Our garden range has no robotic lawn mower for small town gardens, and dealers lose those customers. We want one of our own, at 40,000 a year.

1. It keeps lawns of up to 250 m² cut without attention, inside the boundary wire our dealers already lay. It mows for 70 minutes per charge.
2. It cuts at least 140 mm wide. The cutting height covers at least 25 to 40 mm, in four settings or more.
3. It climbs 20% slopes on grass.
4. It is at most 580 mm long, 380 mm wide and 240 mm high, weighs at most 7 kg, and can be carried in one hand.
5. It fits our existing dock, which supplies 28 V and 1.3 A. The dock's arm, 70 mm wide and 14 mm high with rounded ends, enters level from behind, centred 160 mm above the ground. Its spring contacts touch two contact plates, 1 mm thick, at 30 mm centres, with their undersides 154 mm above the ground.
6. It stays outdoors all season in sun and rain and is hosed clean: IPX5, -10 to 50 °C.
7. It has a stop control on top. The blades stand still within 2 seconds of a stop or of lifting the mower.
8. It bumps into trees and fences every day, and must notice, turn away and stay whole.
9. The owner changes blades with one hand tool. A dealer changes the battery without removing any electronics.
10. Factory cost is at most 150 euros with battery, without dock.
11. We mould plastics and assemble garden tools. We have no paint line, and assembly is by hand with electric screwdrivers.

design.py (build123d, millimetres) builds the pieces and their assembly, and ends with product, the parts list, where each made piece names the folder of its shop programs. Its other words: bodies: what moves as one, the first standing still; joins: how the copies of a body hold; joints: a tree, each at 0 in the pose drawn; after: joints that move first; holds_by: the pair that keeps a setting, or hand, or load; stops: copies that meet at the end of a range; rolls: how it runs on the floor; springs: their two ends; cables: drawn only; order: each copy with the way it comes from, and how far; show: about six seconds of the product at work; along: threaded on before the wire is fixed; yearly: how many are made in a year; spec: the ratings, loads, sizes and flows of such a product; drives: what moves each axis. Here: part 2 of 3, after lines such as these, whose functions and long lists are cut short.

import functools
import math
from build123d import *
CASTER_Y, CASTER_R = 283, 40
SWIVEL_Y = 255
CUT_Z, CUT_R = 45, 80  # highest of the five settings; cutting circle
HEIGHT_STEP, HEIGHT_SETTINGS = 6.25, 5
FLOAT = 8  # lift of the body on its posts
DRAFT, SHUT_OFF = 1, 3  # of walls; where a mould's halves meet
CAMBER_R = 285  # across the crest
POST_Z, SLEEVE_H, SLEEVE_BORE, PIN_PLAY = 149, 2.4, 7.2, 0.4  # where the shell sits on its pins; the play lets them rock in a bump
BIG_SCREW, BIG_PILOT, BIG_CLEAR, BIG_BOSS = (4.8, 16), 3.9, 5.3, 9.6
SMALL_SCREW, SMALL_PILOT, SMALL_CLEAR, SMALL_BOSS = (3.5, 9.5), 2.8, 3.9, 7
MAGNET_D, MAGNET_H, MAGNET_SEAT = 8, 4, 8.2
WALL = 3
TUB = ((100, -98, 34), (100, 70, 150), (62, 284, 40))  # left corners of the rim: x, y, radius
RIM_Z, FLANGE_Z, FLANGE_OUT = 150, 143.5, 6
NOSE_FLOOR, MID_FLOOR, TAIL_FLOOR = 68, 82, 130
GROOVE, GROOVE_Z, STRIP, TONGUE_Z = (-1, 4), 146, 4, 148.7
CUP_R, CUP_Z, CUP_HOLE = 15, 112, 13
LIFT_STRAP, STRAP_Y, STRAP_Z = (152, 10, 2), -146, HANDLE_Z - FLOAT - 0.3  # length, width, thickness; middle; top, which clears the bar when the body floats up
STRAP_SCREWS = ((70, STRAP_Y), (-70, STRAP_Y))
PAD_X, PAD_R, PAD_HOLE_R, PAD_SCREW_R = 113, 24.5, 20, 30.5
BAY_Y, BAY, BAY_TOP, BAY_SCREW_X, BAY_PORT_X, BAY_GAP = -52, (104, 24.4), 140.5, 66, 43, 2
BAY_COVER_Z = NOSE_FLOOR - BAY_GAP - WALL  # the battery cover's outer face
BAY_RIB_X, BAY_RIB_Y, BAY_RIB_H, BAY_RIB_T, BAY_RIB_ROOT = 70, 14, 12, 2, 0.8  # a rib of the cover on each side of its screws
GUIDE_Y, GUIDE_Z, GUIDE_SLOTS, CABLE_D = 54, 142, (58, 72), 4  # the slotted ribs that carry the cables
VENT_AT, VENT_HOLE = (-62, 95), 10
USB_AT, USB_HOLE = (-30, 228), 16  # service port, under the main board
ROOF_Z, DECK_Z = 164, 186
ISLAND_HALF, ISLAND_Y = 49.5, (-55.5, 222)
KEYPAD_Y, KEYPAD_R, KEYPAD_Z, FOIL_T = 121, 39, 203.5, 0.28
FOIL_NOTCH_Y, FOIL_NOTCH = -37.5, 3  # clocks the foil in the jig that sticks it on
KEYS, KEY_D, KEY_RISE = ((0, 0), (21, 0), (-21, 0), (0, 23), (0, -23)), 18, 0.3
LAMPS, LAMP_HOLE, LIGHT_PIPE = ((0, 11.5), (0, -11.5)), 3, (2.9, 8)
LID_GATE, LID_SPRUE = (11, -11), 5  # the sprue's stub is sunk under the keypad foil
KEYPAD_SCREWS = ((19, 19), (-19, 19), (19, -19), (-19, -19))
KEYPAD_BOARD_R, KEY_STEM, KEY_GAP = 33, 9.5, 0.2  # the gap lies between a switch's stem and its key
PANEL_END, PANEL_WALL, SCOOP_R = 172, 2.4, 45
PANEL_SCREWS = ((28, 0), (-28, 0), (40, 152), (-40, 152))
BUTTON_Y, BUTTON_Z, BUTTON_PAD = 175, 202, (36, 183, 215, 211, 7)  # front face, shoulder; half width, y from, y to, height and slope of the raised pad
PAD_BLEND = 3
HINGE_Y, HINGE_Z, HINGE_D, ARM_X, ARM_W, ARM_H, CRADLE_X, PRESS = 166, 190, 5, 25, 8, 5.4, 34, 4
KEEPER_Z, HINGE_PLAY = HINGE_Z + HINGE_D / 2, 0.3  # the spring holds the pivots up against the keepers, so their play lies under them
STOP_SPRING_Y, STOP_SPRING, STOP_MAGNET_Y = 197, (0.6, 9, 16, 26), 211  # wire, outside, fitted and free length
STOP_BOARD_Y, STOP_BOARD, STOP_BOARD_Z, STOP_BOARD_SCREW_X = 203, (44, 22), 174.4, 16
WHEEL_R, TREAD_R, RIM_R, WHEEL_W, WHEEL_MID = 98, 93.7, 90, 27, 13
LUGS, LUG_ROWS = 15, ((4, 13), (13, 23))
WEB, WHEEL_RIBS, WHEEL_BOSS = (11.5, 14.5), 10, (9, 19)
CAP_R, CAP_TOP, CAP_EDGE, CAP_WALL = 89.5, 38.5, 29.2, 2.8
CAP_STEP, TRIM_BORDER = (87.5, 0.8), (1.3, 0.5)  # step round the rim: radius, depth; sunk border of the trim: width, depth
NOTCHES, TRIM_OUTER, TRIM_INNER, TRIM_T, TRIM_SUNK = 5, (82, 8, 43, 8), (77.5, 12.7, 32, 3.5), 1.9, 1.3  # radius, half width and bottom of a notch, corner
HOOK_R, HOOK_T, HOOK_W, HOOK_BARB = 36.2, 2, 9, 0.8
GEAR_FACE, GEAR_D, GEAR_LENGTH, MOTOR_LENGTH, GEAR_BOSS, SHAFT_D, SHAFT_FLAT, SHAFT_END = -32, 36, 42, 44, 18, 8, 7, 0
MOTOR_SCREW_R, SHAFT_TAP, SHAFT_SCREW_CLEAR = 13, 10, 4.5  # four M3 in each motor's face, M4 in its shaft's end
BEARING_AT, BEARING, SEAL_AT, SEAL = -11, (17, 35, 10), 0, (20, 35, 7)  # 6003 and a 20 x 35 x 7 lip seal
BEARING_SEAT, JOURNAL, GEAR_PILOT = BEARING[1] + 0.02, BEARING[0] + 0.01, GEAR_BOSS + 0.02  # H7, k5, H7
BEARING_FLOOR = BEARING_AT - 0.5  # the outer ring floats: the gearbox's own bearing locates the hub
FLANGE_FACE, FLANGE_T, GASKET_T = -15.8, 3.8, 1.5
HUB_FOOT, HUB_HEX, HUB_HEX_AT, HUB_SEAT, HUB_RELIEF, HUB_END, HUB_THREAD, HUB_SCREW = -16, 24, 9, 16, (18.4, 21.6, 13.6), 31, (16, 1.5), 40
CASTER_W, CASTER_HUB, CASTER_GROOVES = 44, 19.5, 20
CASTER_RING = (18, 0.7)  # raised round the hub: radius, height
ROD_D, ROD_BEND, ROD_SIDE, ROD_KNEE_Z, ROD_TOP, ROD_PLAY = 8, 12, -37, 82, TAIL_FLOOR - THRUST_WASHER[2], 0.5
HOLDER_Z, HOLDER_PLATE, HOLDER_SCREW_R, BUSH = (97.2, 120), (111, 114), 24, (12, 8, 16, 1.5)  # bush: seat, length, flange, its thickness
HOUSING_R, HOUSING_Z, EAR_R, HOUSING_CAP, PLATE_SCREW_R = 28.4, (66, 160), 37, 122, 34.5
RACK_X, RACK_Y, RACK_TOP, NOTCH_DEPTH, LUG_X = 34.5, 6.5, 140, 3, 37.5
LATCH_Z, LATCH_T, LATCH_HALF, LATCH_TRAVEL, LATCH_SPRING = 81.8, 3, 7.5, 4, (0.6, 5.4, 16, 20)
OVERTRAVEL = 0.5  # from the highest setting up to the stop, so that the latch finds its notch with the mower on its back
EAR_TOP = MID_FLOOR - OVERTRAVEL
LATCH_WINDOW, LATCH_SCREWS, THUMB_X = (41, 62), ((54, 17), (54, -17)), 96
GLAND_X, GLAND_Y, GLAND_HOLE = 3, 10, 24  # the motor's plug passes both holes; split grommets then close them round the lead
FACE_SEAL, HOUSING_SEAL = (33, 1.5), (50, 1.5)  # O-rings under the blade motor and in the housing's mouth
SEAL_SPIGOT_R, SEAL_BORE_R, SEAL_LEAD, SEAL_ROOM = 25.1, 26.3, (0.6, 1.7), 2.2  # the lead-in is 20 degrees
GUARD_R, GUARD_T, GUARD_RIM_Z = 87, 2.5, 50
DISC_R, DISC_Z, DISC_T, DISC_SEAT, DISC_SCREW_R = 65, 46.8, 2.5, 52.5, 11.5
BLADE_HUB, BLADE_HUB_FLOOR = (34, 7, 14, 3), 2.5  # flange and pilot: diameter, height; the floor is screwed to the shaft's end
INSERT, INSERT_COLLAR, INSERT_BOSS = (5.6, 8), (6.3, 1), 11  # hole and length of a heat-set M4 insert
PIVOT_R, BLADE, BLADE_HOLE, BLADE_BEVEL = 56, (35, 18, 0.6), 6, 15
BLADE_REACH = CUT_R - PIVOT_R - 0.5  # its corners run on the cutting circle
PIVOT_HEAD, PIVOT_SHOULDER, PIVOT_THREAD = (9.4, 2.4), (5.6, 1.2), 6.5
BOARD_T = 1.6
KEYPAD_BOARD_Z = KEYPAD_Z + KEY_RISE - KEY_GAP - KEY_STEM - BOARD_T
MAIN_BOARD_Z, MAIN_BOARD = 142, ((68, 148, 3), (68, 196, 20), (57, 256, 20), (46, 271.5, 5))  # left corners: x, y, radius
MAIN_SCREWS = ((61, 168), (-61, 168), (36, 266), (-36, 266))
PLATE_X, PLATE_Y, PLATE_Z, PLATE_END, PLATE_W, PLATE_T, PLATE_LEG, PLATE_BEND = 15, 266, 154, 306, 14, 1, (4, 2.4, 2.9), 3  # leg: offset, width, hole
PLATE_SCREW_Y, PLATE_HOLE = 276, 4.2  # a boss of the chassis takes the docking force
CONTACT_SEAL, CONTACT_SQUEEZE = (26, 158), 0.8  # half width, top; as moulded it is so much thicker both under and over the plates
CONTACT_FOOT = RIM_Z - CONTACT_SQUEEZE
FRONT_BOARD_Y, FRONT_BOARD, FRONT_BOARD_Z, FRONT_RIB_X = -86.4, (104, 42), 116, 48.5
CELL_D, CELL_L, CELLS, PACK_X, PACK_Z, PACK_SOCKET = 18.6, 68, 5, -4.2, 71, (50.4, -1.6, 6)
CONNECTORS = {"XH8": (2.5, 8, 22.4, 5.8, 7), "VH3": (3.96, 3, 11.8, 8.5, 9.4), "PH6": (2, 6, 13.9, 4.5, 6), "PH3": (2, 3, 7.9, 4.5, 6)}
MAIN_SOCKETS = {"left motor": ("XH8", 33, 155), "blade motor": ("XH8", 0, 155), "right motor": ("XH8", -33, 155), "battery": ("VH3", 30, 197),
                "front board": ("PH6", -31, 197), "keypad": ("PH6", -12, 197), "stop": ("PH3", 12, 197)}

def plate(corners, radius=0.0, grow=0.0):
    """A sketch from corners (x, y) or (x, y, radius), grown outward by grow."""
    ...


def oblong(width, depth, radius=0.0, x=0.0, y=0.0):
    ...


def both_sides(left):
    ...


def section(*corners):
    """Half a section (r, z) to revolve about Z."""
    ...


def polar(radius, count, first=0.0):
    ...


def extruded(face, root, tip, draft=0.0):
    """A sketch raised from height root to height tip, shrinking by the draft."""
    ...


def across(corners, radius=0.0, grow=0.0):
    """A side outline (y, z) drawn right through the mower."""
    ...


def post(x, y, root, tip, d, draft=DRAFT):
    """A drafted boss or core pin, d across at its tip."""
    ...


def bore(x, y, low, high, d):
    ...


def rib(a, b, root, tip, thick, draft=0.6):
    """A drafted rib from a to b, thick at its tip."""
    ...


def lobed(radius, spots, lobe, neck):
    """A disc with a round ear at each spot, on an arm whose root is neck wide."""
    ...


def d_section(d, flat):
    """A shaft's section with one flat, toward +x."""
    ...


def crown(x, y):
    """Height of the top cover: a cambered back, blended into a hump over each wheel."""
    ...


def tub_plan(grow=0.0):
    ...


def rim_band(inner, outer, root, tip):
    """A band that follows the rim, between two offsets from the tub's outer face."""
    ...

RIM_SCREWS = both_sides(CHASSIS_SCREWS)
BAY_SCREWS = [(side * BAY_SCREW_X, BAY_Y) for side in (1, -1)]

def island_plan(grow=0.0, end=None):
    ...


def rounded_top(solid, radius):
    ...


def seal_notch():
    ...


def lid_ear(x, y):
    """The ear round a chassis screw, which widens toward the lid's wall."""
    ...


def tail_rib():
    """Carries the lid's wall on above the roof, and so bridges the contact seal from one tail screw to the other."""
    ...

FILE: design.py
def make_upper_chassis():
    keypad_board_top = KEYPAD_BOARD_Z + BOARD_T
    with BuildPart() as lid:
        add(rounded_top(extruded(tub_plan(WALL), RIM_Z, ROOF_Z, DRAFT), 4.5))
        add(extruded(tub_plan(WALL), RIM_Z, TONGUE_Z))  # tongue that presses the sealing strip
        add(extruded(tub_plan(FLANGE_OUT), RIM_Z, RIM_Z + WALL))
        add([lid_ear(*p) for p in RIM_SCREWS])
        add(tail_rib())
        add(rounded_top(extruded(island_plan(0.4), ROOF_Z - 1, DECK_Z, DRAFT), 0.8))
        add(post(0, KEYPAD_Y, DECK_Z - 1, KEYPAD_Z, 2 * KEYPAD_R))
        # cradles, arm rests and spring spigot of the stop button
        for side in (1, -1):
            add(rib((side * CRADLE_X, HINGE_Y - 5.2), (side * CRADLE_X, HINGE_Y + 5.2), DECK_Z - 1, KEEPER_Z - HINGE_PLAY, 3, DRAFT))
            add(rib((side * CRADLE_X - 4, HINGE_Y), (side * CRADLE_X + 4, HINGE_Y), HINGE_Z + 4, KEEPER_Z - HINGE_D - HINGE_PLAY, HINGE_D + 0.3), mode=Mode.SUBTRACT)
            add(post(side * ARM_X, HINGE_Y - 8, DECK_Z - 1, HINGE_Z - ARM_H / 2, 3.5))
            add(post(side * ARM_X, BUTTON_Y + 1, DECK_Z - 1, HINGE_Z - ARM_H / 2 - (BUTTON_Y + 2 - HINGE_Y) * math.sin(math.radians(PRESS)), 5))  # takes a slap off the pivot
        add(post(0, STOP_SPRING_Y, DECK_Z - 1, DECK_Z + 2, 6.6))
        add(rounded_top(extruded(tub_plan(0.03), TONGUE_Z, ROOF_Z - WALL, DRAFT), 1.6), mode=Mode.SUBTRACT)
        add(extruded(island_plan(-2.2), ROOF_Z - WALL - 1, DECK_Z - WALL, DRAFT), mode=Mode.SUBTRACT)
        add(post(0, KEYPAD_Y, DECK_Z - WALL - 1, KEYPAD_Z - 2.5, 2 * KEYPAD_R - 5), mode=Mode.SUBTRACT)
        add(seal_notch(), mode=Mode.SUBTRACT)
        # roof ribs, and the ribs that hold the front board down
        add([rib((side * (ISLAND_HALF - 1), y), (side * (x + 1.4), y), ROOF_Z - 1, ROOF_Z - 8, 1.6) for side in (1, -1) for x, y in ((100, -25), (100, 45), (91, 120))])
        add([rib((x, TUB[0][1] - 1), (x, FRONT_BOARD_Y + 7), ROOF_Z - 1, FRONT_BOARD_Z + FRONT_BOARD[1] + 0.2, 1.8) for x in (FRONT_RIB_X, -FRONT_RIB_X)])
        # board bosses, holes
        add([post(x, y + KEYPAD_Y, KEYPAD_Z - 1, keypad_board_top, SMALL_BOSS) for x, y in KEYPAD_SCREWS])
        add([bore(x, y + KEYPAD_Y, keypad_board_top, KEYPAD_Z + 1, SMALL_PILOT) for x, y in KEYPAD_SCREWS], mode=Mode.SUBTRACT)
        add([bore(x, y + KEYPAD_Y, KEYPAD_Z - 3, KEYPAD_Z, d) for spots, d in ((KEYS, 11), (LAMPS, LAMP_HOLE)) for x, y in spots], mode=Mode.SUBTRACT)
        add(post(LID_GATE[0], KEYPAD_Y + LID_GATE[1], KEYPAD_Z, KEYPAD_Z - 0.5, LID_SPRUE + 2, 30), mode=Mode.SUBTRACT)
        add(post(LID_GATE[0], KEYPAD_Y + LID_GATE[1], KEYPAD_Z - 1, KEYPAD_Z - 0.05, LID_SPRUE - 0.1))
        add([post(side * STOP_BOARD_SCREW_X, STOP_BOARD_Y, DECK_Z - 1, STOP_BOARD_Z + BOARD_T, SMALL_BOSS) for side in (1, -1)])
        add([bore(side * STOP_BOARD_SCREW_X, STOP_BOARD_Y, STOP_BOARD_Z, DECK_Z - 1.4, SMALL_PILOT) for side in (1, -1)], mode=Mode.SUBTRACT)
        add([bore(*p, DECK_Z - 4, DECK_Z, SMALL_CLEAR) for p in PANEL_SCREWS] + [bore(*p, RIM_Z, RIM_Z + WALL, BIG_CLEAR) for p in RIM_SCREWS], mode=Mode.SUBTRACT)
    return lid.part


def make_sealing_strip():
    with BuildPart() as strip:
        add(rim_band(sum(GROOVE) / 2 - STRIP / 2, sum(GROOVE) / 2 + STRIP / 2, GROOVE_Z, GROOVE_Z + STRIP))
    return strip.part


def make_contact_seal():
    """Soft EPDM, 40 Shore A. The charging plates squeeze it onto the rim, and the upper chassis squeezes it onto them."""
    (half, top), y = CONTACT_SEAL, TUB[2][1]
    with BuildPart() as seal:
        add(extruded(oblong(2 * half + 0.8, 8.6, 0, 0, y + 1.5), CONTACT_FOOT, top + CONTACT_SQUEEZE, 3))
        add(extruded(oblong(2 * half + 0.8, WALL, 0, 0, y + 1.5), CONTACT_FOOT, TONGUE_Z))
        add([extruded(oblong(PLATE_W, 12, 0, x, y + 1.5), PLATE_Z, PLATE_Z + PLATE_T) for x in (PLATE_X, -PLATE_X)], mode=Mode.SUBTRACT)
    return seal.part


def make_battery_cover():
    seat = NOSE_FLOOR - BAY_GAP
    with BuildPart() as cover:
        add(extruded(oblong(2 * BAY_SCREW_X + 18, BAY[1] + 18, 14, 0, BAY_Y), seat, BAY_COVER_Z))
        # ribs that keep the gasket squeezed between the screws
        add([rib((-BAY_RIB_X, y), (BAY_RIB_X, y), BAY_COVER_Z, BAY_COVER_Z - BAY_RIB_H, BAY_RIB_T) for y in (BAY_Y - BAY_RIB_Y, BAY_Y + BAY_RIB_Y)])
        outer_face = cover.faces().filter_by(Plane.XY).group_by(Axis.Z)[1][0]
        fillet(outer_face.inner_wires().edges(), BAY_RIB_ROOT)
        add(extruded(oblong(BAY[0] - 1, BAY[1] - 1, 4.5, 0, BAY_Y), seat, PACK_Z, 2))
        add(extruded(oblong(BAY[0] - 6.4, BAY[1] - 6.4, 2, 0, BAY_Y), BAY_COVER_Z, PACK_Z - 2.6, 2), mode=Mode.SUBTRACT)
        add([post(*p, seat, NOSE_FLOOR, 9) for p in BAY_SCREWS])
        add([bore(*p, BAY_COVER_Z, NOSE_FLOOR, BIG_CLEAR) for p in BAY_SCREWS], mode=Mode.SUBTRACT)
    return cover.part


BATTERY_GASKET = ((BAY[0] + 10.6, BAY[1] + 10.6, 10), (BAY[0] + 0.6, BAY[1] + 0.6, 5), 3)  # outline, window, thickness of the closed-cell foam


def make_battery_gasket():
    outline, window, thick = BATTERY_GASKET
    with BuildPart() as gasket:
        extrude(oblong(*outline), thick)
        extrude(oblong(*window), thick, mode=Mode.SUBTRACT)
    return gasket.part


# ================================================================ suspension
RUBBER_TOP, RUBBER_FOOT = POST_Z - 2.5, CUP_Z - 5


def make_suspension_rubber():
    r, hole = SLEEVE_BORE / 2 + 0.25, CUP_HOLE / 2
    with BuildPart() as rubber:
        revolve(section((r, RUBBER_FOOT), (hole - 0.5, RUBBER_FOOT), (hole + 0.8, CUP_Z - 1), (hole + 0.8, CUP_Z), (hole, CUP_Z), (hole, CUP_Z + WALL), (10.5, CUP_Z + WALL), (10.5, CUP_Z + 5.5),
                        (7.6, CUP_Z + 8, 3), (6.8, RUBBER_TOP), (r + 0.5, RUBBER_TOP), (r, RUBBER_TOP - 0.8)), Axis.Z)
    return rubber.part


def make_suspension_pin():
    r, catch, ring, root = SLEEVE_BORE / 2, POST_Z + SLEEVE_H + PIN_PLAY, RUBBER_FOOT - FLOAT, POST_Z - 8
    with BuildPart() as pin:
        revolve(section((0, ring - 3), (r - 0.8, ring - 2.95), (r, ring - 2.2), (r, ring - 0.8), (2.5, ring - 0.8), (2.5, ring), (r, ring), (r, RUBBER_TOP), (7, RUBBER_TOP + 0.05), (7, POST_Z - 0.4), (r + 0.7, POST_Z),
                        (r - 0.2, POST_Z), (r - 0.2, catch), (r + 0.7, catch), (r + 0.7, catch + 0.8), (r - 0.9, catch + 4), (0, catch + 4)), Axis.Z)
        add([extruded(oblong(4, 4, 0, a * 3.2, b * 3.2), ring + 1.5, root - 2) for a in (1, -1) for b in (1, -1)], mode=Mode.SUBTRACT)  # cored to a cross
        add([extruded(oblong(4, 10, 0, a * 4.2, 0), catch - 0.6, catch + 5) for a in (1, -1)], mode=Mode.SUBTRACT)
        add(extruded(oblong(16, 2.8), root, catch + 5), mode=Mode.SUBTRACT)  # two prongs snap into the shell
    return pin.part


def make_lift_strap():
    """Hangs from the body under the carrying bar, so that a hand there lifts the body first."""
    length, width, thick = LIFT_STRAP
    strip = extruded(oblong(length, width, 4.5, 0, STRAP_Y), STRAP_Z - thick, STRAP_Z)
    with BuildPart() as strap:
        add(strip.fillet(0.4, strip.faces().sort_by(Axis.Z)[0].edges()))
        add([bore(*p, STRAP_Z - thick, STRAP_Z, BIG_CLEAR) for p in STRAP_SCREWS], mode=Mode.SUBTRACT)
    return strap.part


# ================================================================ controls
def panel_back(down):
    """A solid under the panel's cambered top."""
    rows = [ISLAND_Y[0] - 5 + k * (PANEL_END + 10 - ISLAND_Y[0]) / 8 for k in range(9)]
    ridge, fall = lambda y: crown(0, y) - down, 55**2 / (2 * CAMBER_R)
    arcs = [Wire([Edge.make_three_point_arc((-55, y, ridge(y) - fall), (0, y, ridge(y)), (55, y, ridge(y) - fall)), *Wire.make_polygon([(55, y, ridge(y) - fall), (55, y, 175), (-55, y, 175), (-55, y, ridge(y) - fall)], close=False).edges()]) for y in rows]
    return Solid.make_loft(arcs)


def scoop(down):
    """The flat round the keypad and behind it, with its curved step in front."""
    z = KEYPAD_Z + FOIL_T - down
    low, high = (Pos(0, 0, h) * plate(both_sides([(r, KEYPAD_Y - r, r - 0.5), (r, PANEL_END + 20)])) for h, r in ((z, SCOOP_R + down / 2), (z + 8, SCOOP_R + 12 + down / 2)))
    return Solid.make_loft([low.outer_wire(), high.outer_wire()], True)


def arm_notch():  # way for the button's arms
    return extruded(oblong(2 * CRADLE_X + 5, 5, 0, 0, PANEL_END - 1), DECK_Z, HINGE_Z + 3.6, 3)


def make_control_panel():
    with BuildPart() as panel:
        add(extruded(island_plan(0, PANEL_END), DECK_Z, 215, DRAFT))
        add(panel_back(0.3), mode=Mode.INTERSECT)
        fillet([e for f in panel.faces() if f.normal_at().Z > 0.8 for e in f.edges()], 1.4)
        add(scoop(0), mode=Mode.SUBTRACT)
        bosses = [post(*p, 215, DECK_Z, SMALL_BOSS - 0.4, 0.6) for p in PANEL_SCREWS]
        keepers = [rib((side * CRADLE_X, HINGE_Y - 4), (side * CRADLE_X, PANEL_END), 215, KEEPER_Z, 1.4) for side in (1, -1)]  # shut the stop button's cradles
        room = (extruded(island_plan(-PANEL_WALL, PANEL_END), DECK_Z - 1, 215, DRAFT) & panel_back(0.3 + PANEL_WALL)) - scoop(PANEL_WALL)
        add(room.cut(*bosses, *keepers), mode=Mode.SUBTRACT)
        add(arm_notch(), mode=Mode.SUBTRACT)
        add([bore(*p, DECK_Z, DECK_Z + 10.5, SMALL_PILOT) + post(*p, DECK_Z + 9.5, KEYPAD_Z - 2, SMALL_PILOT - 0.3) for p in PANEL_SCREWS], mode=Mode.SUBTRACT)
        add(bore(0, KEYPAD_Y, DECK_Z, 215, 2 * KEYPAD_R + 0.8), mode=Mode.SUBTRACT)
    return panel.part


FOIL_D = 2 * KEYPAD_R - 0.4


def key_pads(lift):
    """The five embossed keys, as raised from a face at height lift."""
    return [Solid.make_cone(KEY_D / 2, KEY_D / 2 - 2, KEY_RISE, Plane((x, y, lift))) for x, y in KEYS]


def lamp_windows(lift):
    """The two embossed windows over the light pipes, left clear in the foil's print."""
    return [Solid.make_cone(LAMP_HOLE / 2, LAMP_HOLE / 2 - 0.5, KEY_RISE, Plane((x, y, lift))) for x, y in LAMPS]


def make_keypad_foil():
    with BuildPart() as foil:
        add([bore(0, 0, 0, FOIL_T, FOIL_D), *key_pads(FOIL_T), *lamp_windows(FOIL_T)])
        add([*key_pads(0), *lamp_windows(0)], mode=Mode.SUBTRACT)
        extrude(oblong(FOIL_NOTCH, 2 * FOIL_NOTCH, FOIL_NOTCH / 2 - 0.01, 0, FOIL_NOTCH_Y - FOIL_NOTCH / 2), FOIL_T, mode=Mode.SUBTRACT)
    return foil.part


def half_round(half, front, back, corner):
    """A D with its straight side in front."""
    r = (half**2 + (back - front) ** 2) / (2 * (back - front))
    face = (Pos(0, back - r) * Face(Wire.make_circle(r)) & oblong(4 * r, 2 * r, 0, 0, front + r)).face()
    return face.fillet_2d(corner, [v for v in face.vertices() if abs(v.Y - front) < 1e-4])


def button_body(wall):
    half, front, back, top, slope = BUTTON_PAD
    base = rounded_top(extruded(half_round(ISLAND_HALF - wall, BUTTON_Y + wall, ISLAND_Y[1] - wall, 4 - wall), HINGE_Z, BUTTON_Z - wall, 2), 3.4 - wall)
    pad = extruded(half_round(half + 5 - wall, front - 3.5 + wall, back + 3 - wall, 8 - wall), BUTTON_Z - wall - 0.5, top + 1, 24)
    pad = pad.split(Plane((0, front, top - wall), z_dir=(0, math.tan(math.radians(slope)), 1)), Keep.BOTTOM).solid()
    return base + rounded_top(pad, 3 - wall)


def make_stop_button():
    r, seat = HINGE_D / 2, DECK_Z + STOP_SPRING[2]
    with BuildPart() as button:
        add(button_body(0))
        shoulder = button.faces().filter_by(Plane.XY).sort_by(Axis.Z)[-1]
        fillet(shoulder.inner_wires()[0].edges(), PAD_BLEND)
        for side in (1, -1):  # arms and pivots
            arm = oblong(ARM_W, BUTTON_Y - HINGE_Y + 12, 0, side * ARM_X, (BUTTON_Y + HINGE_Y) / 2 - 4)
            add(extruded(arm, HINGE_Z - ARM_H / 2, HINGE_Z + ARM_H / 2))
            add(Solid.make_cylinder(r, CRADLE_X - ARM_X + 2.5, Plane((side * ARM_X, HINGE_Y, HINGE_Z), z_dir=(side, 0, 0))))
            add(extruded(oblong(4, ARM_H, 0, side * (CRADLE_X - 3.9), HINGE_Y), HINGE_Z - ARM_H / 2, HINGE_Z + ARM_H / 2))
        seats = [post(0, STOP_SPRING_Y, 215, seat, STOP_SPRING[1] + 0.6), post(0, STOP_SPRING_Y, seat, seat - 3, 6.8), post(0, STOP_MAGNET_Y, 215, HINGE_Z, MAGNET_D + 3)]
        gussets = [rib((x, BUTTON_Y - 1), (x, BUTTON_Y + 16), 215, HINGE_Z + 0.6, 1.2) for x in (side * ARM_X + k for side in (1, -1) for k in (-2.8, 2.8))]
        add(button_body(2.3).cut(*seats, *gussets), mode=Mode.SUBTRACT)
        add([post(0, STOP_SPRING_Y, seat - 3, seat + 4.5, 4.2), post(0, STOP_MAGNET_Y, HINGE_Z, BUTTON_Z + 1, MAGNET_D - 1.4)], mode=Mode.SUBTRACT)
        add(bore(0, STOP_MAGNET_Y, HINGE_Z, HINGE_Z + MAGNET_H, MAGNET_SEAT), mode=Mode.SUBTRACT)
    return button.part


def coil(wire, outer, fitted):
    with BuildPart() as spring:
        revolve(section((outer / 2 - wire, 0), (outer / 2, 0), (outer / 2, fitted), (outer / 2 - wire, fitted)), Axis.Z)
    return spring.part


def make_stop_spring():
    return coil(*STOP_SPRING[:3])


# ================================================================ wheel drive
COVER_TOP = SEAL_AT + SEAL[2] + 1


def make_motor_end_cover(stock=0.0):  # stock: left in the seat and the pilot for boring
    spigot, floor, flange_top = PAD_HOLE_R - 0.25, GEAR_FACE + WALL, FLANGE_FACE + FLANGE_T
    seat, pilot, heads = BEARING_SEAT / 2, GEAR_PILOT / 2 - stock, MOTOR_SCREW_R + 3.1
    with BuildPart() as cover:
        revolve(section((pilot, GEAR_FACE), (spigot - 0.9, GEAR_FACE), (spigot - 0.2, GEAR_FACE + 1), (spigot, FLANGE_FACE), (seat + 3.2, FLANGE_FACE), (seat + 2.8, COVER_TOP),
                        (seat + 0.35, COVER_TOP), (seat - stock, COVER_TOP - 1 - 2.5 * stock), (seat - 2 * stock, BEARING_FLOOR), (heads + 0.2, BEARING_FLOOR), (heads, floor), (pilot, floor)), Axis.Z)
        add(extruded(lobed(PAD_R + 0.5, polar(PAD_SCREW_R, 4, 45), 6, 30), FLANGE_FACE, flange_top, DRAFT) - bore(0, 0, FLANGE_FACE, COVER_TOP, SEAL[1] + 2))
        add([bore(*p, GEAR_FACE, floor, 3.4) for p in polar(MOTOR_SCREW_R, 4)], mode=Mode.SUBTRACT)
        add([bore(*p, FLANGE_FACE, flange_top, BIG_CLEAR) for p in polar(PAD_SCREW_R, 4, 45)], mode=Mode.SUBTRACT)
    return cover.part


def make_motor_gasket():
    with BuildPart() as gasket:
        revolve(section((PAD_HOLE_R, 0), (PAD_R, 0), (PAD_R, GASKET_T), (PAD_HOLE_R, GASKET_T)), Axis.Z)
    return gasket.part


HUB_CORNER = HUB_HEX / math.sqrt(3)
HUB_NOSE, HUB_SHOULDER, HUB_LEAD = BEARING[0] - 0.4, BEARING_AT + BEARING[2], (0.5, 1.5)  # the lead-in takes the seal's lip up to its land


def hub_bore():
    """Drives by its flat, and slips onto a motor's shaft."""
    return d_section(SHAFT_D + 0.06, SHAFT_FLAT + 0.06)


def hub_hexagon():
    return plate(polar(HUB_CORNER, 6, 30), 1.5)


def make_wheel_hub():  # its pores are sealed with resin
    (thread, _), (relief_from, relief_to, relief_d), nose, land = HUB_THREAD, HUB_RELIEF, HUB_NOSE / 2, SEAL[0] / 2
    with BuildPart() as hub:
        revolve(section((0, HUB_FOOT), (nose - 0.5, HUB_FOOT), (nose, HUB_FOOT + 0.5), (nose, BEARING_AT - 1), (JOURNAL / 2, BEARING_AT), (JOURNAL / 2, HUB_SHOULDER), (land - HUB_LEAD[0], HUB_SHOULDER),
                        (land, HUB_SHOULDER + HUB_LEAD[1]), (land, HUB_HEX_AT), (thread / 2, HUB_HEX_AT), (thread / 2, relief_from), (relief_d / 2, relief_from), (relief_d / 2, relief_to), (thread / 2, relief_to),
                        (thread / 2, HUB_END - 1.2), (thread / 2 - 1.2, HUB_END), (0, HUB_END)), Axis.Z)
        add(extruded(hub_hexagon(), HUB_HEX_AT, HUB_SEAT))
        add([extruded(hub_bore(), HUB_FOOT, SHAFT_END), bore(0, 0, SHAFT_END, HUB_END, SHAFT_SCREW_CLEAR)], mode=Mode.SUBTRACT)
    return hub.part


RIM_LEAN = 0.25


def make_drive_wheel():
    (low, high), (foot, top), hole = WEB, WHEEL_BOSS, HUB_THREAD[0] / 2 + 0.3
    with BuildPart() as wheel:
        revolve(section((hole, foot), (17.2, foot), (17.4, low, 1), (RIM_R - 3.2, low, 1), (RIM_R - 3, 0), (RIM_R - RIM_LEAN, 0), (RIM_R, WHEEL_MID), (RIM_R - RIM_LEAN, WHEEL_W),
                        (RIM_R - 3, WHEEL_W), (RIM_R - 3.2, high, 1), (17, high, 1), (16.6, top), (hole, top)), Axis.Z)
        add(extruded(plate(polar(HUB_CORNER + 0.22, 6, 30), 0.4), foot, HUB_SEAT, 0.6), mode=Mode.SUBTRACT)
        spokes = lambda radius: zip(polar(radius, WHEEL_RIBS, 18), polar(RIM_R - 1.6, WHEEL_RIBS, 18))
        add([rib(a, b, low + 1, 2, 1.9) - post(0, 0, 0, foot + 0.3, 46, 20) for a, b in spokes(16)])  # cut back for the nose of the motor's end cover
        add([rib(a, b, high - 1, high + 7, 1.9) for a, b in spokes(16.2)])
        add([extruded(oblong(HOOK_T + 1.6, HOOK_W + 1.2, 0.5, HOOK_R + 0.15 - (HOOK_T + 1.6) / 2), low, high).rotate(Axis.Z, 360 * k / NOTCHES) for k in range(NOTCHES)], mode=Mode.SUBTRACT)
    return wheel.part


def make_wheel_tread():
    with BuildPart() as tread:
        revolve(section((RIM_R - RIM_LEAN, 0), (TREAD_R - 0.3, 0, 2.5), (TREAD_R, WHEEL_MID), (TREAD_R - 0.6, WHEEL_W - 5, 8), (RIM_R + 1.4, WHEEL_W), (RIM_R - RIM_LEAN, WHEEL_W), (RIM_R, WHEEL_MID)), Axis.Z)
        for row, (low, high) in enumerate(LUG_ROWS):
            tooth = plate([(RIM_R + 1, -3.4), (WHEEL_R, -1.7, 0.6), (WHEEL_R, 1.7, 0.6), (RIM_R + 1, 3.4)])
            lug = extruded(tooth, WHEEL_MID, high if row else low, 1.5)
            add([lug.rotate(Axis.Z, 360 * (k + 0.5 * row) / LUGS + 180) for k in range(LUGS)])
    return tread.part


DOME_R = (CAP_R**2 + (CAP_TOP - CAP_EDGE) ** 2) / (2 * (CAP_TOP - CAP_EDGE))


def dome(down):
    """The ball under the wheel cover's curved face."""
    return Solid.make_sphere(DOME_R - down, Plane((0, 0, CAP_TOP - DOME_R), (0, 0, -1), (1, 0, 0)))


def notched(radius, half, bottom, corner, grow=0.0):
    """A disc with five round-ended notches."""
    slot = plate([(bottom + grow, -half + grow, half - grow - 0.05), (100, -half + grow), (100, half - grow), (bottom + grow, half - grow, half - grow - 0.05)])
    face = Face(Wire.make_circle(radius + grow)).cut(*(slot.rotate(Axis.Z, 360 * k / NOTCHES) for k in range(NOTCHES))).face()
    return face.fillet_2d(corner + grow, [v for v in face.vertices() if math.hypot(v.X, v.Y) > radius + grow - 0.01])


def trim_prism(grow=0.0):
    return extruded(notched(*TRIM_OUTER, grow), 20, 45) - extruded(notched(*TRIM_INNER, -grow), 20, 45)


def hook_window():
    """The steel that forms a hook's catch, through a window under the trim."""
    catch = WEB[0] - 0.1
    return extruded(oblong(7.4, HOOK_W + 4.4, 0, HOOK_R + 3.7 - (40 - catch) * math.tan(math.radians(SHUT_OFF))), 40, catch, SHUT_OFF)

def make_wheel_cover():
    catch = WEB[0] - 0.1
    with BuildPart() as cover:
        add(post(0, 0, WHEEL_W, CAP_TOP + 1, 2 * CAP_R - 0.4))
        add(dome(0), mode=Mode.INTERSECT)
        revolve(section((RIM_R - 5.2, WHEEL_W - 3.5), (RIM_R - 3.6, WHEEL_W - 3.5), (RIM_R - 3.2, WHEEL_W + 0.5), (RIM_R - 5.2, WHEEL_W + 0.5)), Axis.Z)  # pilot in the wheel's rim
        stem = Plane.XZ * plate([(HOOK_R - HOOK_T - 1.9, 38), (HOOK_R - HOOK_T, catch - 3.5), (HOOK_R - 0.6, catch - 3.5), (HOOK_R + HOOK_BARB, catch - 0.6), (HOOK_R + HOOK_BARB + 0.4, 38)])
        hook = Solid.extrude(Pos(0, -10) * stem, (0, 20, 0)) & extruded(oblong(20, HOOK_W + 0.8, 0, HOOK_R), 38, catch - 4, 0.6)
        turns = [360 * k / NOTCHES for k in range(NOTCHES)]
        add(post(0, 0, WHEEL_W - 4, CAP_TOP, 2 * (RIM_R - 5.4), 1.5) & dome(CAP_WALL), mode=Mode.SUBTRACT)
        add([(hook & dome(CAP_WALL - 1)).rotate(Axis.Z, a) for a in turns])
        add([hook_window().rotate(Axis.Z, a) for a in turns], mode=Mode.SUBTRACT)
        add(trim_prism(0.3) - dome(TRIM_SUNK), mode=Mode.SUBTRACT)  # channel for the trim
        add(trim_prism(TRIM_BORDER[0]) - dome(TRIM_BORDER[1]), mode=Mode.SUBTRACT)
        add(bore(0, 0, WHEEL_W, CAP_TOP, 2 * CAP_R + 2).cut(post(0, 0, WHEEL_W, CAP_TOP, 2 * CAP_STEP[0] - 2, 5), dome(CAP_STEP[1])), mode=Mode.SUBTRACT)
    return cover.part


def make_wheel_trim():
    with BuildPart() as trim:
        add(trim_prism())
        add(dome(TRIM_SUNK - TRIM_T), mode=Mode.INTERSECT)
        add(dome(TRIM_SUNK - 0.02), mode=Mode.SUBTRACT)
    return trim.part


# ================================================================ caster, about its swivel axis
TRAIL = CASTER_Y - SWIVEL_Y
ROD_PATH = ((0, 0, ROD_TOP), (0, 0, ROD_KNEE_Z), (ROD_SIDE, 0, ROD_KNEE_Z), (ROD_SIDE, TRAIL, CASTER_R), (CASTER_HUB + 4.3, TRAIL, CASTER_R))


def make_caster_rod():
    with BuildPart() as rod:
        with BuildLine():
            FilletPolyline(*ROD_PATH, radius=ROD_BEND)
        with BuildSketch(Plane.XY.offset(ROD_TOP)):
            Circle(ROD_D / 2)
        sweep()
        chamfer([e for f in rod.faces().filter_by(GeomType.PLANE) for e in f.edges()], 0.5)
    return rod.part


CASTER_PIN_R = 25


def make_caster_wheel_half():
    """Two of these, welded face to face, make the hollow wheel."""
    side, bore_r, (ring_r, ring_h) = CASTER_W / 2, ROD_D / 2 + 0.15, CASTER_RING
    with BuildPart() as half:
        revolve(section((bore_r, 0), (bore_r + 2.6, 0), (bore_r + 2.9, CASTER_HUB - 2.6), (12, CASTER_HUB - 2.6), (13, side - 3.1), (CASTER_R - 4, side - 3.6, 7), (CASTER_R - 3.2, 0), (CASTER_R, 0),
                        (CASTER_R - 0.8, side - 1, 10), (ring_r + 0.5, side - ring_h), (ring_r - 0.5, side), (11, side), (10.5, CASTER_HUB), (bore_r + 0.2, CASTER_HUB)), Axis.Z)
        add([rib(a, b, side - 2.3, 1, 1.5) - bore(0, 0, CASTER_HUB - 1, side, 23) for a, b in zip(polar(bore_r + 1.5, 6, 30), polar(CASTER_R - 6.5, 6, 30))])
        groove = extruded(oblong(4, 2.6, 0, CASTER_R + 1), side, -1, 0.6) & post(0, 0, 0, side, 2 * CASTER_R + 6, 1)
        add([groove.rotate(Axis.Z, 360 * (k + 0.5) / CASTER_GROOVES) for k in range(CASTER_GROOVES)], mode=Mode.SUBTRACT)
        add([post(x, 0, side - 2, 0, 5.4) for x in (CASTER_PIN_R, -CASTER_PIN_R)])  # a pin and a hole set the halves to each other
        add(post(CASTER_PIN_R, 0, 0, -3, 2.7))
        add(post(-CASTER_PIN_R, 0, 0, 12, 2.6), mode=Mode.SUBTRACT)
    return half.part


HOLDER_WAIST = sum(HOLDER_Z) / 2


def make_caster_holder():
    (low, high), (plate_low, plate_high), r = HOLDER_Z, HOLDER_PLATE, BUSH[0] / 2
    with BuildPart() as holder:
        add(extruded(lobed(14, polar(HOLDER_SCREW_R, 3, -90), 6.5, 24), plate_low, plate_high))
        add([post(0, 0, plate_low, low, 2 * r + 5.4), post(0, 0, plate_high, high, 2 * r + 5.4)])
        brace = Solid.extrude(Plane.XZ.offset(-1.4) * plate([(0, low + 1), (r + 3, low + 1), (18, plate_low), (0, plate_low)]), (0, -2.8, 0)) & rib((-2, 0), (22, 0), plate_low, low, 2)
        add([brace.rotate(Axis.Z, a) for a in (-90, 30, 150)])
        revolve(section((0, low), (r + 0.4, low), (r, low + 0.6), (r, low + BUSH[1] + 0.5), (r - 0.8, low + BUSH[1] + 0.5), (r - 0.9, HOLDER_WAIST), (r - 0.8, high - BUSH[1] - 0.5), (r, high - BUSH[1] - 0.5),
                        (r, high - 0.6), (r + 0.4, high), (0, high)), Axis.Z, mode=Mode.SUBTRACT)
        add([bore(*p, plate_low, plate_high, BIG_CLEAR) for p in polar(HOLDER_SCREW_R, 3, -90)], mode=Mode.SUBTRACT)
    return holder.part


def make_caster_bush():
    """Slips into the holder; a grip ring on the rod keeps its flange there."""
    seat, length, flange, thick = BUSH
    r, outer = ROD_D / 2 + 0.15, seat / 2 - 0.11
    with BuildPart() as bush:
        revolve(section((r + 0.4, -thick), (flange / 2, -thick), (flange / 2, 0), (outer, 0), (outer, length - 0.8), (outer - 0.4, length), (r + 0.3, length), (r, length - 0.4), (r, 0.4 - thick)), Axis.Z)
    return bush.part


# ================================================================ cutting module, about the disc's axis
EARS = polar(EAR_R, 3, 60)
NOTCH_TOPS = [LATCH_Z + k * HEIGHT_STEP for k in range(HEIGHT_SETTINGS)]
PLATE_FOOT = HOUSING_Z[0] - WALL
HOUSING_BORE = HOUSING_R - WALL


PLATE_SCREWS = polar(PLATE_SCREW_R, 3, 30)
SEAL_FOOT = HOUSING_Z[0] + SEAL_LEAD[1]


def housing_drain():
    """Empties the cup in which the cable's loop lies."""
    return Solid.make_cone(1.9, 2.1, 6, Plane((HOUSING_BORE - 1, 0, HOUSING_CAP + 2.2), z_dir=(1, 0, 0)))


def make_motor_housing():
    """Above its ears it is a true cylinder."""
    low, high = HOUSING_Z
    with BuildPart() as housing:
        revolve(section((SEAL_BORE_R + SEAL_LEAD[0], low), (HOUSING_R + 0.8, low), (HOUSING_R + 0.6, EAR_TOP), (HOUSING_R, EAR_TOP), (HOUSING_R, high - 1), (HOUSING_R - 0.6, high),
                        (HOUSING_BORE + 0.7, high), (HOUSING_BORE + 0.3, HOUSING_CAP), (0, HOUSING_CAP), (0, HOUSING_CAP - WALL), (HOUSING_BORE - 0.5, HOUSING_CAP - WALL, 1),
                        (HOUSING_BORE, SEAL_FOOT + SEAL_ROOM), (SEAL_BORE_R, SEAL_FOOT + SEAL_ROOM), (SEAL_BORE_R, SEAL_FOOT)), Axis.Z)
        add(housing_drain(), mode=Mode.SUBTRACT)
        add([post(*p, low, EAR_TOP, BIG_BOSS) + rib(p, q, low, EAR_TOP, 3.4) for p, q in zip(EARS, polar(HOUSING_R - 1, 3, 60))])
        add([post(*p, low, low + 11, SMALL_BOSS) + rib(p, q, low, low + 10, 2.6) for p, q in zip(PLATE_SCREWS, polar(HOUSING_R - 1, 3, 30))])
        # two rails key it in the well; each has five notches, and a lug that ends the way down
        top, feet = NOTCH_TOPS[-1], [LATCH_Z - LATCH_T - OVERTRAVEL, *(t - LATCH_T for t in NOTCH_TOPS[1:-1])]
        teeth = [(x, z) for foot, t in zip(feet, NOTCH_TOPS) for x, z in ((RACK_X, foot - 0.3), (RACK_X - NOTCH_DEPTH, foot - 0.25), (RACK_X - NOTCH_DEPTH, t), (RACK_X, t + 0.03))]
        last = [(RACK_X, top - LATCH_T - 0.3), (RACK_X - NOTCH_DEPTH, top - LATCH_T - 0.25), (RACK_X - NOTCH_DEPTH, top - 0.03), (LUG_X, top + 0.03), (LUG_X - 0.3, RACK_TOP - 4), (HOUSING_R - 1.8, RACK_TOP)]
        rack = Solid.extrude(Plane.XZ.offset(-10) * plate([(HOUSING_R - 1.8, low + 7.8), (RACK_X, low + 8), *teeth, *last]), (0, -20, 0))
        for s in (1, -1):
            add(rack & extruded(plate([(20, s * (RACK_Y - 1.9)), (40, s * (RACK_Y - 1.3)), (40, s * (RACK_Y + 1.2)), (20, s * (RACK_Y + 1.5))]), low, high))
        add([post(*p, low, MID_FLOOR - WALL, BIG_PILOT - 0.15, 0.6) for p in EARS] + [bore(*p, low, low + 8.5, SMALL_PILOT) for p in PLATE_SCREWS], mode=Mode.SUBTRACT)
        add(bore(GLAND_X, -GLAND_Y, HOUSING_CAP - 4, HOUSING_CAP, GLAND_HOLE), mode=Mode.SUBTRACT)
    return housing.part


def make_motor_plate():
    top = HOUSING_Z[0]
    with BuildPart() as base:
        add([extruded(lobed(HOUSING_R + 0.8, EARS, 6, 22), PLATE_FOOT, top), extruded(lobed(HOUSING_R, PLATE_SCREWS, 4.5, 18), PLATE_FOOT, top)])
        revolve(section((22.8, top), (SEAL_BORE_R - 0.1, top), (SEAL_BORE_R - 0.1, SEAL_FOOT), (SEAL_SPIGOT_R, SEAL_FOOT), (SEAL_SPIGOT_R, SEAL_FOOT + 2.9), (SEAL_SPIGOT_R - 0.5, SEAL_FOOT + 4.3),
                        (22.95, SEAL_FOOT + 4.3)), Axis.Z)  # the O-ring lies on the spigot's step
        revolve(section((18.1, PLATE_FOOT), (18.3, DISC_SEAT + 2), (20.1, DISC_SEAT + 2), (20.3, PLATE_FOOT)), Axis.Z)  # labyrinth
        revolve(section(*((FACE_SEAL[0] / 2 + r, top - z) for r, z in ((-0.2, 0), (-0.2, 1.15), (1.8, 1.15), (1.8, 0)))), Axis.Z, mode=Mode.SUBTRACT)
        add([bore(0, 0, PLATE_FOOT, top, GEAR_BOSS + 0.1), *(bore(*p, PLATE_FOOT, top, 3.3) for p in polar(MOTOR_SCREW_R, 4)), *(bore(*p, PLATE_FOOT, top, BIG_CLEAR) for p in EARS)], mode=Mode.SUBTRACT)
        add([bore(*p, PLATE_FOOT, top, SMALL_CLEAR) for p in PLATE_SCREWS], mode=Mode.SUBTRACT)
    return base.part


def make_cutting_guard():
    low = PLATE_FOOT - GUARD_T
    with BuildPart() as guard:
        revolve(section((20.5, low), (62, low, 20), (GUARD_R - 3.4, low - 2.5, 2), (GUARD_R - GUARD_T, GUARD_RIM_Z), (GUARD_R, GUARD_RIM_Z), (GUARD_R - 0.03, GUARD_RIM_Z + 2), (GUARD_R - 1.2, low - 0.2, 4), (62, PLATE_FOOT, 22), (20.5, PLATE_FOOT)), Axis.Z)
        add([bore(*p, low, PLATE_FOOT, BIG_CLEAR) for p in EARS] + [bore(*p, low, PLATE_FOOT, 8) for p in PLATE_SCREWS], mode=Mode.SUBTRACT)
    return guard.part


LATCH_FOOT = LATCH_Z - 6
LATCH_FLOOR, LATCH_GUIDE = LATCH_FOOT - 0.1, (LATCH_WINDOW[0] - 2, LATCH_WINDOW[1] + 3 + LATCH_TRAVEL, LATCH_HALF + 0.55)  # from, to, half width


def make_height_latch():
    (near, far), under = LATCH_WINDOW, LATCH_Z - LATCH_T
    with BuildPart() as latch:
        tip = RACK_X - NOTCH_DEPTH + 0.2
        add(extruded(plate([(tip, -LATCH_HALF - 0.3), (THUMB_X + 3, -LATCH_HALF - 0.3), (THUMB_X + 3, LATCH_HALF + 0.3), (tip, LATCH_HALF + 0.3)], 1), LATCH_Z, under))
        add(extruded(oblong(far - near + 6, 2 * LATCH_HALF - 2, 1, (near + far) / 2), under, LATCH_FOOT))
        add(rib((THUMB_X + 1.5, -LATCH_HALF + 0.5), (THUMB_X + 1.5, LATCH_HALF - 0.5), under, under - 14, 2.4))  # thumb tab
        add(extruded(oblong(far - near, LATCH_SPRING[1] + 1.2, 0, (near + far) / 2), LATCH_FOOT, under), mode=Mode.SUBTRACT)
        add(extruded(oblong(far - near + 0.1, LATCH_SPRING[1] + 1.3, 0, (near + far) / 2), under, LATCH_Z), mode=Mode.SUBTRACT)
    return latch.part


def latch_channel():
    """The latch's way through its cover: deep under the spring, shallow towards the thumb tab."""
    _, end, inner = LATCH_GUIDE
    deep, shallow = (extruded(oblong(length, 2 * inner + 0.4, 0, end + 0.3 + x), MID_FLOOR, floor, SHUT_OFF)
                     for length, x, floor in ((40, -20, LATCH_FLOOR), (20, 0, LATCH_Z - LATCH_T - 0.2)))
    return deep + shallow


def make_latch_cover():
    (near, far), floor, (start, end, inner) = LATCH_WINDOW, LATCH_FLOOR, LATCH_GUIDE
    with BuildPart() as cover:
        add(extruded(oblong(end + 2.5 - start, 2 * inner + 5, 0, (start + end + 2.5) / 2), MID_FLOOR, floor - 2.5, DRAFT))
        add(extruded(oblong(18, 2 * LATCH_SCREWS[0][1] + 13, 6, LATCH_SCREWS[0][0]), MID_FLOOR, MID_FLOOR - WALL))
        add(latch_channel(), mode=Mode.SUBTRACT)
        add(extruded(oblong(far - near - LATCH_SPRING[2], LATCH_SPRING[1] + 0.4, 0, (near + LATCH_SPRING[2] + far) / 2), floor, LATCH_Z - 0.3, 0.6))  # the spring's post
        add([bore(*p, MID_FLOOR - WALL, MID_FLOOR, BIG_CLEAR) for p in LATCH_SCREWS], mode=Mode.SUBTRACT)
    return cover.part


def make_latch_spring():
    return coil(*LATCH_SPRING[:3])


DISC_SCREWS = polar(DISC_SCREW_R, 3, 60)
BLADE_HUB_FOOT = DISC_SEAT - BLADE_HUB[3]
BLADE_SHAFT_END = BLADE_HUB_FOOT + BLADE_HUB_FLOOR


def make_blade_hub():
    flange, thick, pilot, _ = BLADE_HUB
    with BuildPart() as hub:
        add([bore(0, 0, DISC_SEAT, DISC_SEAT + thick, flange), bore(0, 0, BLADE_HUB_FOOT, DISC_SEAT, pilot)])
        add([extruded(hub_bore(), BLADE_SHAFT_END, DISC_SEAT + thick), bore(0, 0, BLADE_HUB_FOOT, BLADE_SHAFT_END, SHAFT_SCREW_CLEAR)], mode=Mode.SUBTRACT)
        add([bore(*p, DISC_SEAT, DISC_SEAT + thick, 4) for p in DISC_SCREWS], mode=Mode.SUBTRACT)  # M4
    return hub.part


PIVOTS = polar(PIVOT_R, 3)
PAD_Z, DISC_RIM_Z = CUT_Z + PIVOT_SHOULDER[1], DISC_Z + DISC_T + 3.5


def make_blade_disc():
    top, centre = DISC_Z + DISC_T, DISC_SEAT - DISC_T
    with BuildPart() as disc:
        revolve(section((BLADE_HUB[2] / 2 + 0.1, centre), (21, centre), (30, DISC_Z, 10), (DISC_R - 0.1, DISC_Z, 2), (DISC_R, DISC_RIM_Z), (DISC_R - 2, DISC_RIM_Z), (DISC_R - 2.3, top, 0.8), (30.5, top, 8), (23.8, DISC_SEAT - 0.6),
                        (23.4, DISC_SEAT + 5), (21.7, DISC_SEAT + 5), (21.5, DISC_SEAT), (BLADE_HUB[2] / 2 + 0.1, DISC_SEAT)), Axis.Z)
        add([post(*p, DISC_Z + 1, PAD_Z + INSERT[1] + 3, INSERT_BOSS) + post(*p, DISC_Z + 1, PAD_Z, INSERT_BOSS) for p in PIVOTS])
        add([rib(a, b, top - 1, top + 2.5, 1.5) for a, b in zip(polar(26, 6), polar(DISC_R - 1.2, 6))])
        add([bore(*p, PAD_Z, PAD_Z + INSERT[1] + 1, INSERT[0]) + bore(*p, PAD_Z, PAD_Z + INSERT_COLLAR[1], INSERT_COLLAR[0]) for p in PIVOTS], mode=Mode.SUBTRACT)
        add([bore(*p, centre, DISC_SEAT, 4.4) for p in DISC_SCREWS], mode=Mode.SUBTRACT)
    return disc.part


BLADE_OUTLINE = [(x, y * BLADE[1] / 2, 0.5) for x, y in ((BLADE_REACH - BLADE[0], -1), (BLADE_REACH, -1), (BLADE_REACH, 1), (BLADE_REACH - BLADE[0], 1))]


def make_blade():
    _, width, thick = BLADE
    run = 2 * thick / math.tan(math.radians(BLADE_BEVEL))
    with BuildPart() as blade:
        extrude(plate(BLADE_OUTLINE), thick)
        add([across([(s * width / 2, 0), (s * width / 2, 2 * thick), (s * (width / 2 - run), 2 * thick)]) for s in (1, -1)], mode=Mode.SUBTRACT)  # both edges cut
        add(bore(0, 0, 0, thick, BLADE_HOLE), mode=Mode.SUBTRACT)
    return blade.part


PIVOT_BLANK, PIVOT_RELIEF, PIVOT_KEY = 3.55, (3.1, 1.1), (3, 1.7)  # blank of the rolled M4; its relief and width; hexagon socket and its depth


def pivot_profile(thread_d):
    (head, thick), (shoulder, rise) = PIVOT_HEAD, PIVOT_SHOULDER
    r, tip, neck, start = PIVOT_BLANK / 2, rise + PIVOT_THREAD, PIVOT_RELIEF[0] / 2, rise + PIVOT_RELIEF[1]
    thread = [(neck, rise), (neck, start), (thread_d / 2, start), (thread_d / 2, tip - 0.5)] if thread_d > PIVOT_BLANK else [(r, rise), (r, tip - 0.2)]
    return [(0, -thick), (head / 2 - 1.6, -thick), (head / 2, -1), (head / 2, 0), (shoulder / 2, 0), (shoulder / 2, rise), *thread, (r - 0.2, tip), (0, tip)]


def make_pivot_screw():
    with BuildPart() as screw:
        revolve(section(*pivot_profile(4)), Axis.Z)
        extrude(Pos(0, 0, -PIVOT_HEAD[1]) * plate(polar(PIVOT_KEY[0] / math.sqrt(3), 6)), PIVOT_KEY[1], mode=Mode.SUBTRACT)
    return screw.part


# ================================================================ boards and contacts
PLATE_LEGS = [(x + s * PLATE_LEG[0], PLATE_Y + PLATE_T / 2) for x in (PLATE_X, -PLATE_X) for s in (1, -1)]
BATTERY_PINS = [(MAIN_SOCKETS["battery"][1] + k * CONNECTORS["VH3"][0], MAIN_SOCKETS["battery"][2], 1.7) for k in (-1, 0, 1)]
MAIN_OUTLINE = both_sides(MAIN_BOARD)
FRONT_OUTLINE = both_sides([(FRONT_RIB_X - 1.3, 0, 1), (FRONT_RIB_X - 1.3, 4, 0.6), (FRONT_BOARD[0] / 2, 4, 1), (FRONT_BOARD[0] / 2, FRONT_BOARD[1], 2)])
STOP_BOARD_SCREWS = [(side * STOP_BOARD_SCREW_X, 0) for side in (1, -1)]


def bare_board(outline, holes):
    with BuildPart() as board:
        extrude(outline, BOARD_T)
        if holes:
            add([bore(x, y, 0, BOARD_T, d) for x, y, d in holes], mode=Mode.SUBTRACT)
    return board.part


def make_main_board():
    return bare_board(plate(MAIN_OUTLINE), [(*p, SMALL_CLEAR) for p in MAIN_SCREWS] + [(*p, PLATE_LEG[2]) for p in PLATE_LEGS] + BATTERY_PINS)


def make_front_sensor_board():
    return bare_board(plate(FRONT_OUTLINE), [])


def make_keypad_board():
    return bare_board(Face(Wire.make_circle(KEYPAD_BOARD_R)), [(*p, SMALL_CLEAR) for p in KEYPAD_SCREWS])


def make_stop_sensor_board():
    return bare_board(oblong(*STOP_BOARD, 3), [(*p, SMALL_CLEAR) for p in STOP_BOARD_SCREWS])


PLATE_STAND, PLATE_LEG_LENGTH, PLATE_TIP_R = MAIN_BOARD_Z + BOARD_T, 3.4, 3


def make_charging_plate():
    foot, top = PLATE_STAND - PLATE_LEG_LENGTH, PLATE_Z + PLATE_T
    offset, width, _ = PLATE_LEG
    with BuildPart() as contact:
        add(across([(PLATE_Y, foot), (PLATE_Y + PLATE_T, foot), (PLATE_Y + PLATE_T, PLATE_Z, PLATE_BEND), (PLATE_END, PLATE_Z), (PLATE_END, top), (PLATE_Y, top, PLATE_BEND + PLATE_T)]))
        add(extruded(plate(both_sides([(PLATE_W / 2, PLATE_Y - 1), (PLATE_W / 2, PLATE_END, PLATE_TIP_R)])), foot, top), mode=Mode.INTERSECT)
        gaps = [(0, 2 * offset - width), *((s * (offset + width / 2 + 2), 4) for s in (1, -1))]
        add([extruded(oblong(w, 4, 0, x, PLATE_Y), foot, PLATE_STAND) for x, w in gaps], mode=Mode.SUBTRACT)  # leaves two solder legs
        add(bore(0, PLATE_SCREW_Y, PLATE_Z, top, PLATE_HOLE), mode=Mode.SUBTRACT)
    return contact.part


# ================================================================ bought parts
def turned(*corners):
    with BuildPart() as part:
        revolve(section(*corners), Axis.Z)
    return part.part


def tapping_screw(d, length):
    with BuildPart() as screw:
        revolve(section((0, -length), (0.1 * d, -length), (d / 2, 0.8 * d - length), (d / 2, 0), (0.95 * d, 0), (0.95 * d, 0.45 * d), (0.63 * d, 0.83 * d), (0, 0.83 * d)), Axis.Z)
        extrude(Pos(0, 0, 0.35 * d) * plate(polar(0.42 * d, 6)), d, mode=Mode.SUBTRACT)
    return screw.part


def pan_screw(d, length, head, high):
    with BuildPart() as screw:
        revolve(section((0, -length), (0.38 * d, -length), (d / 2, 0.12 * d - length), (d / 2, 0), (head / 2, 0), (head / 2, 0.45 * high), (0.3 * head, high), (0, high)), Axis.Z)
        for w, h in ((0.8 * d, 0.2 * d), (0.2 * d, 0.8 * d)):
            extrude(Pos(0, 0, 0.4 * high) * oblong(w, h), high, mode=Mode.SUBTRACT)
    return screw.part


def ring(bore_d, outer_d, high):
    return turned((bore_d / 2, 0), (outer_d / 2, 0), (outer_d / 2, high), (bore_d / 2, high))


def make_wheel_nut():
    with BuildPart() as nut:
        revolve(section((8, 0), (12, 0), (14, 1.5), (14, 6.5), (12, 8), (8, 8)), Axis.Z)
        extrude(plate(polar(HUB_CORNER, 6)), 8, mode=Mode.INTERSECT)
    return nut.part


def make_e_clip():
    with BuildPart() as clip:
        add(ring(5, 11, 0.7))
        extrude(plate([(0, -2.05), (2, -2.05), (6, -3), (6, 3), (2, 2.05), (0, 2.05)]), 0.7, mode=Mode.SUBTRACT)
    return clip.part


def make_grip_ring():
    """Needs no groove: spread with pliers, it clamps the rod and holds both ways."""
    with BuildPart() as clip:
        add([bore(0.9, 0, 0, 1, 11.5), extruded(oblong(5, 8, 1.5, -5.5), 0, 1)])
        add([bore(0, 0, 0, 1, ROD_D - 0.3), extruded(oblong(8, 1.2, 0, -6), 0, 1), *(bore(-6.2, side * 2.3, 0, 1, 1.5) for side in (1, -1))], mode=Mode.SUBTRACT)
    return clip.part


def make_lip_seal():
    r, outer, w = SEAL[0] / 2, SEAL[1] / 2, SEAL[2]
    return turned((outer, 0), (outer, w), (r + 1.5, w), (r + 1.2, w - 2), (r, 2.2), (r, 1.6), (r + 1.4, 0.6), (r + 2.6, 1.4), (r + 2.6, w - 1.8), (outer - 1.8, w - 1.8), (outer - 1.8, 0))


def make_grommet():
    """As it is before fitting: the wall and the cable squeeze it, and close its slit."""
    r, lip, grip, neck = GLAND_HOLE / 2, 0.4 - WALL, CABLE_D / 2 - 0.2, 0.535 * GLAND_HOLE
    with BuildPart() as grommet:
        revolve(section((grip, -WALL - 2), (r - 0.5, -WALL - 2), (r + 1.4, -WALL - 0.5), (r + 1.4, lip), (neck, lip), (neck, 0), (r + 2, 0), (r + 2, 1.5), (grip + 1.5, 2.5), (grip, 2.5)), Axis.Z)
        add(extruded(oblong(GLAND_HOLE, 0.1, 0, r), -WALL - 2, 2.5), mode=Mode.SUBTRACT)
    return grommet.part


def make_blade_insert():
    """Its knurl, as wide as its collar, melts into the hole's wall"""
    (hole, length), (collar, thick) = INSERT, INSERT_COLLAR
    return turned((2, 0), (collar / 2, 0), (collar / 2, thick), (hole / 2 + 0.04, thick), (hole / 2 + 0.04, length - 1), (hole / 2 - 0.1, length), (2, length))


def make_service_plug():
    hole = USB_HOLE / 2
    return turned((0, 0), (hole - 1.8, 0), (hole - 1.8, -WALL - 2), (hole - 0.5, -WALL - 2), (hole + 1.1, -WALL - 0.5), (hole + 1.1, 0.4 - WALL), (hole + 0.3, 0.4 - WALL), (hole + 0.3, 0), (hole + 2.5, 0), (hole + 2.5, 1.2), (hole, 2), (0, 2))


def make_vent():
    hole = VENT_HOLE / 2
    with BuildPart() as vent:
        revolve(section((0, 1), (hole - 1, 1), (hole - 1, -WALL - 2.5), (hole - 0.4, -WALL - 2.5), (hole + 0.35, -WALL - 0.4), (hole + 0.35, -WALL), (hole, -WALL), (hole, 1.15), (hole + 2, 1.15), (hole + 2, 0), (hole + 3.5, 0), (hole + 3.5, 2), (hole + 2, 3), (0, 3)), Axis.Z)
        add([extruded(oblong(*size), -0.6, -WALL - 3) for size in ((12, 2), (2, 12))], mode=Mode.SUBTRACT)  # four snap legs
    return vent.part


def motor_face(length, d):
    """A motor's or gearbox's case behind its face at z = 0: pilot, shaft bore and four M3 holes."""
    with BuildPart() as case:
        revolve(section((0, -length), (d / 2 - 0.8, -length), (d / 2, 0.8 - length), (d / 2, -0.5), (d / 2 - 0.5, 0), (GEAR_BOSS / 2, 0), (GEAR_BOSS / 2, 2), (SHAFT_D / 2 + 0.03, 2), (SHAFT_D / 2 + 0.03, -14),
                        (SHAFT_D / 2 + 3.05, -14), (SHAFT_D / 2 + 3.05, -20.1), (0, -20.1)), Axis.Z)
        add([bore(*p, -7, 0, 3) for p in polar(MOTOR_SCREW_R, 4)], mode=Mode.SUBTRACT)
    return case.part


def motor_shaft(length, flat):
    with BuildPart() as shaft:
        revolve(section((0, -20.05), (SHAFT_D / 2 + 3, -20.05), (SHAFT_D / 2 + 3, -14.05), (SHAFT_D / 2, -14.05), (SHAFT_D / 2, length - 0.5), (SHAFT_D / 2 - 0.5, length), (0, length)), Axis.Z)
        add([extruded(oblong(SHAFT_D, SHAFT_D, 0, SHAFT_FLAT), length - flat, length), bore(0, 0, length - SHAFT_TAP, length, 4)], mode=Mode.SUBTRACT)
    return shaft.part


def make_wheel_motor():
    r, back = GEAR_D / 2, -GEAR_LENGTH - MOTOR_LENGTH
    return turned((0, back), (r - 5, back), (r - 4, back + 2), (r - 0.2, back + 2), (r - 0.2, back + 9), (r - 0.6, back + 9), (r - 0.6, -GEAR_LENGTH), (0, -GEAR_LENGTH))


CELL_XS = [(k - (CELLS - 1) / 2) * CELL_D for k in range(CELLS)]
PACK_SOCKET_AT = Pos(*PACK_SOCKET) * Rot(0, 0, -90)


def make_battery():
    """Five 18650 cells in a row, with the protection board along one side and its socket at one end, in a sleeve."""
    with BuildPart() as pack:
        add([bore(x, -1.6, 0, CELL_L, CELL_D + 0.6) for x in CELL_XS])
        extrude(oblong(CELL_XS[-1] * 2 + 8, 11, 1.5, 0, 5.6), CELL_L)
        add(PACK_SOCKET_AT * socket("VH3"))
    return pack.part


def make_battery_pad():
    with BuildPart() as pad:
        extrude(oblong(60, 18, 2), 2.2)
    return pad.part


def socket(kind):
    _, _, length, depth, high = CONNECTORS[kind]
    with BuildPart() as header:
        extrude(oblong(length, depth), high)
        add(extruded(oblong(length - 1.6, depth - 1.4), 2, high), mode=Mode.SUBTRACT)
        add(extruded(oblong(2, 2, 0, 0, depth / 2), 2, high), mode=Mode.SUBTRACT)  # key slot
    return header.part
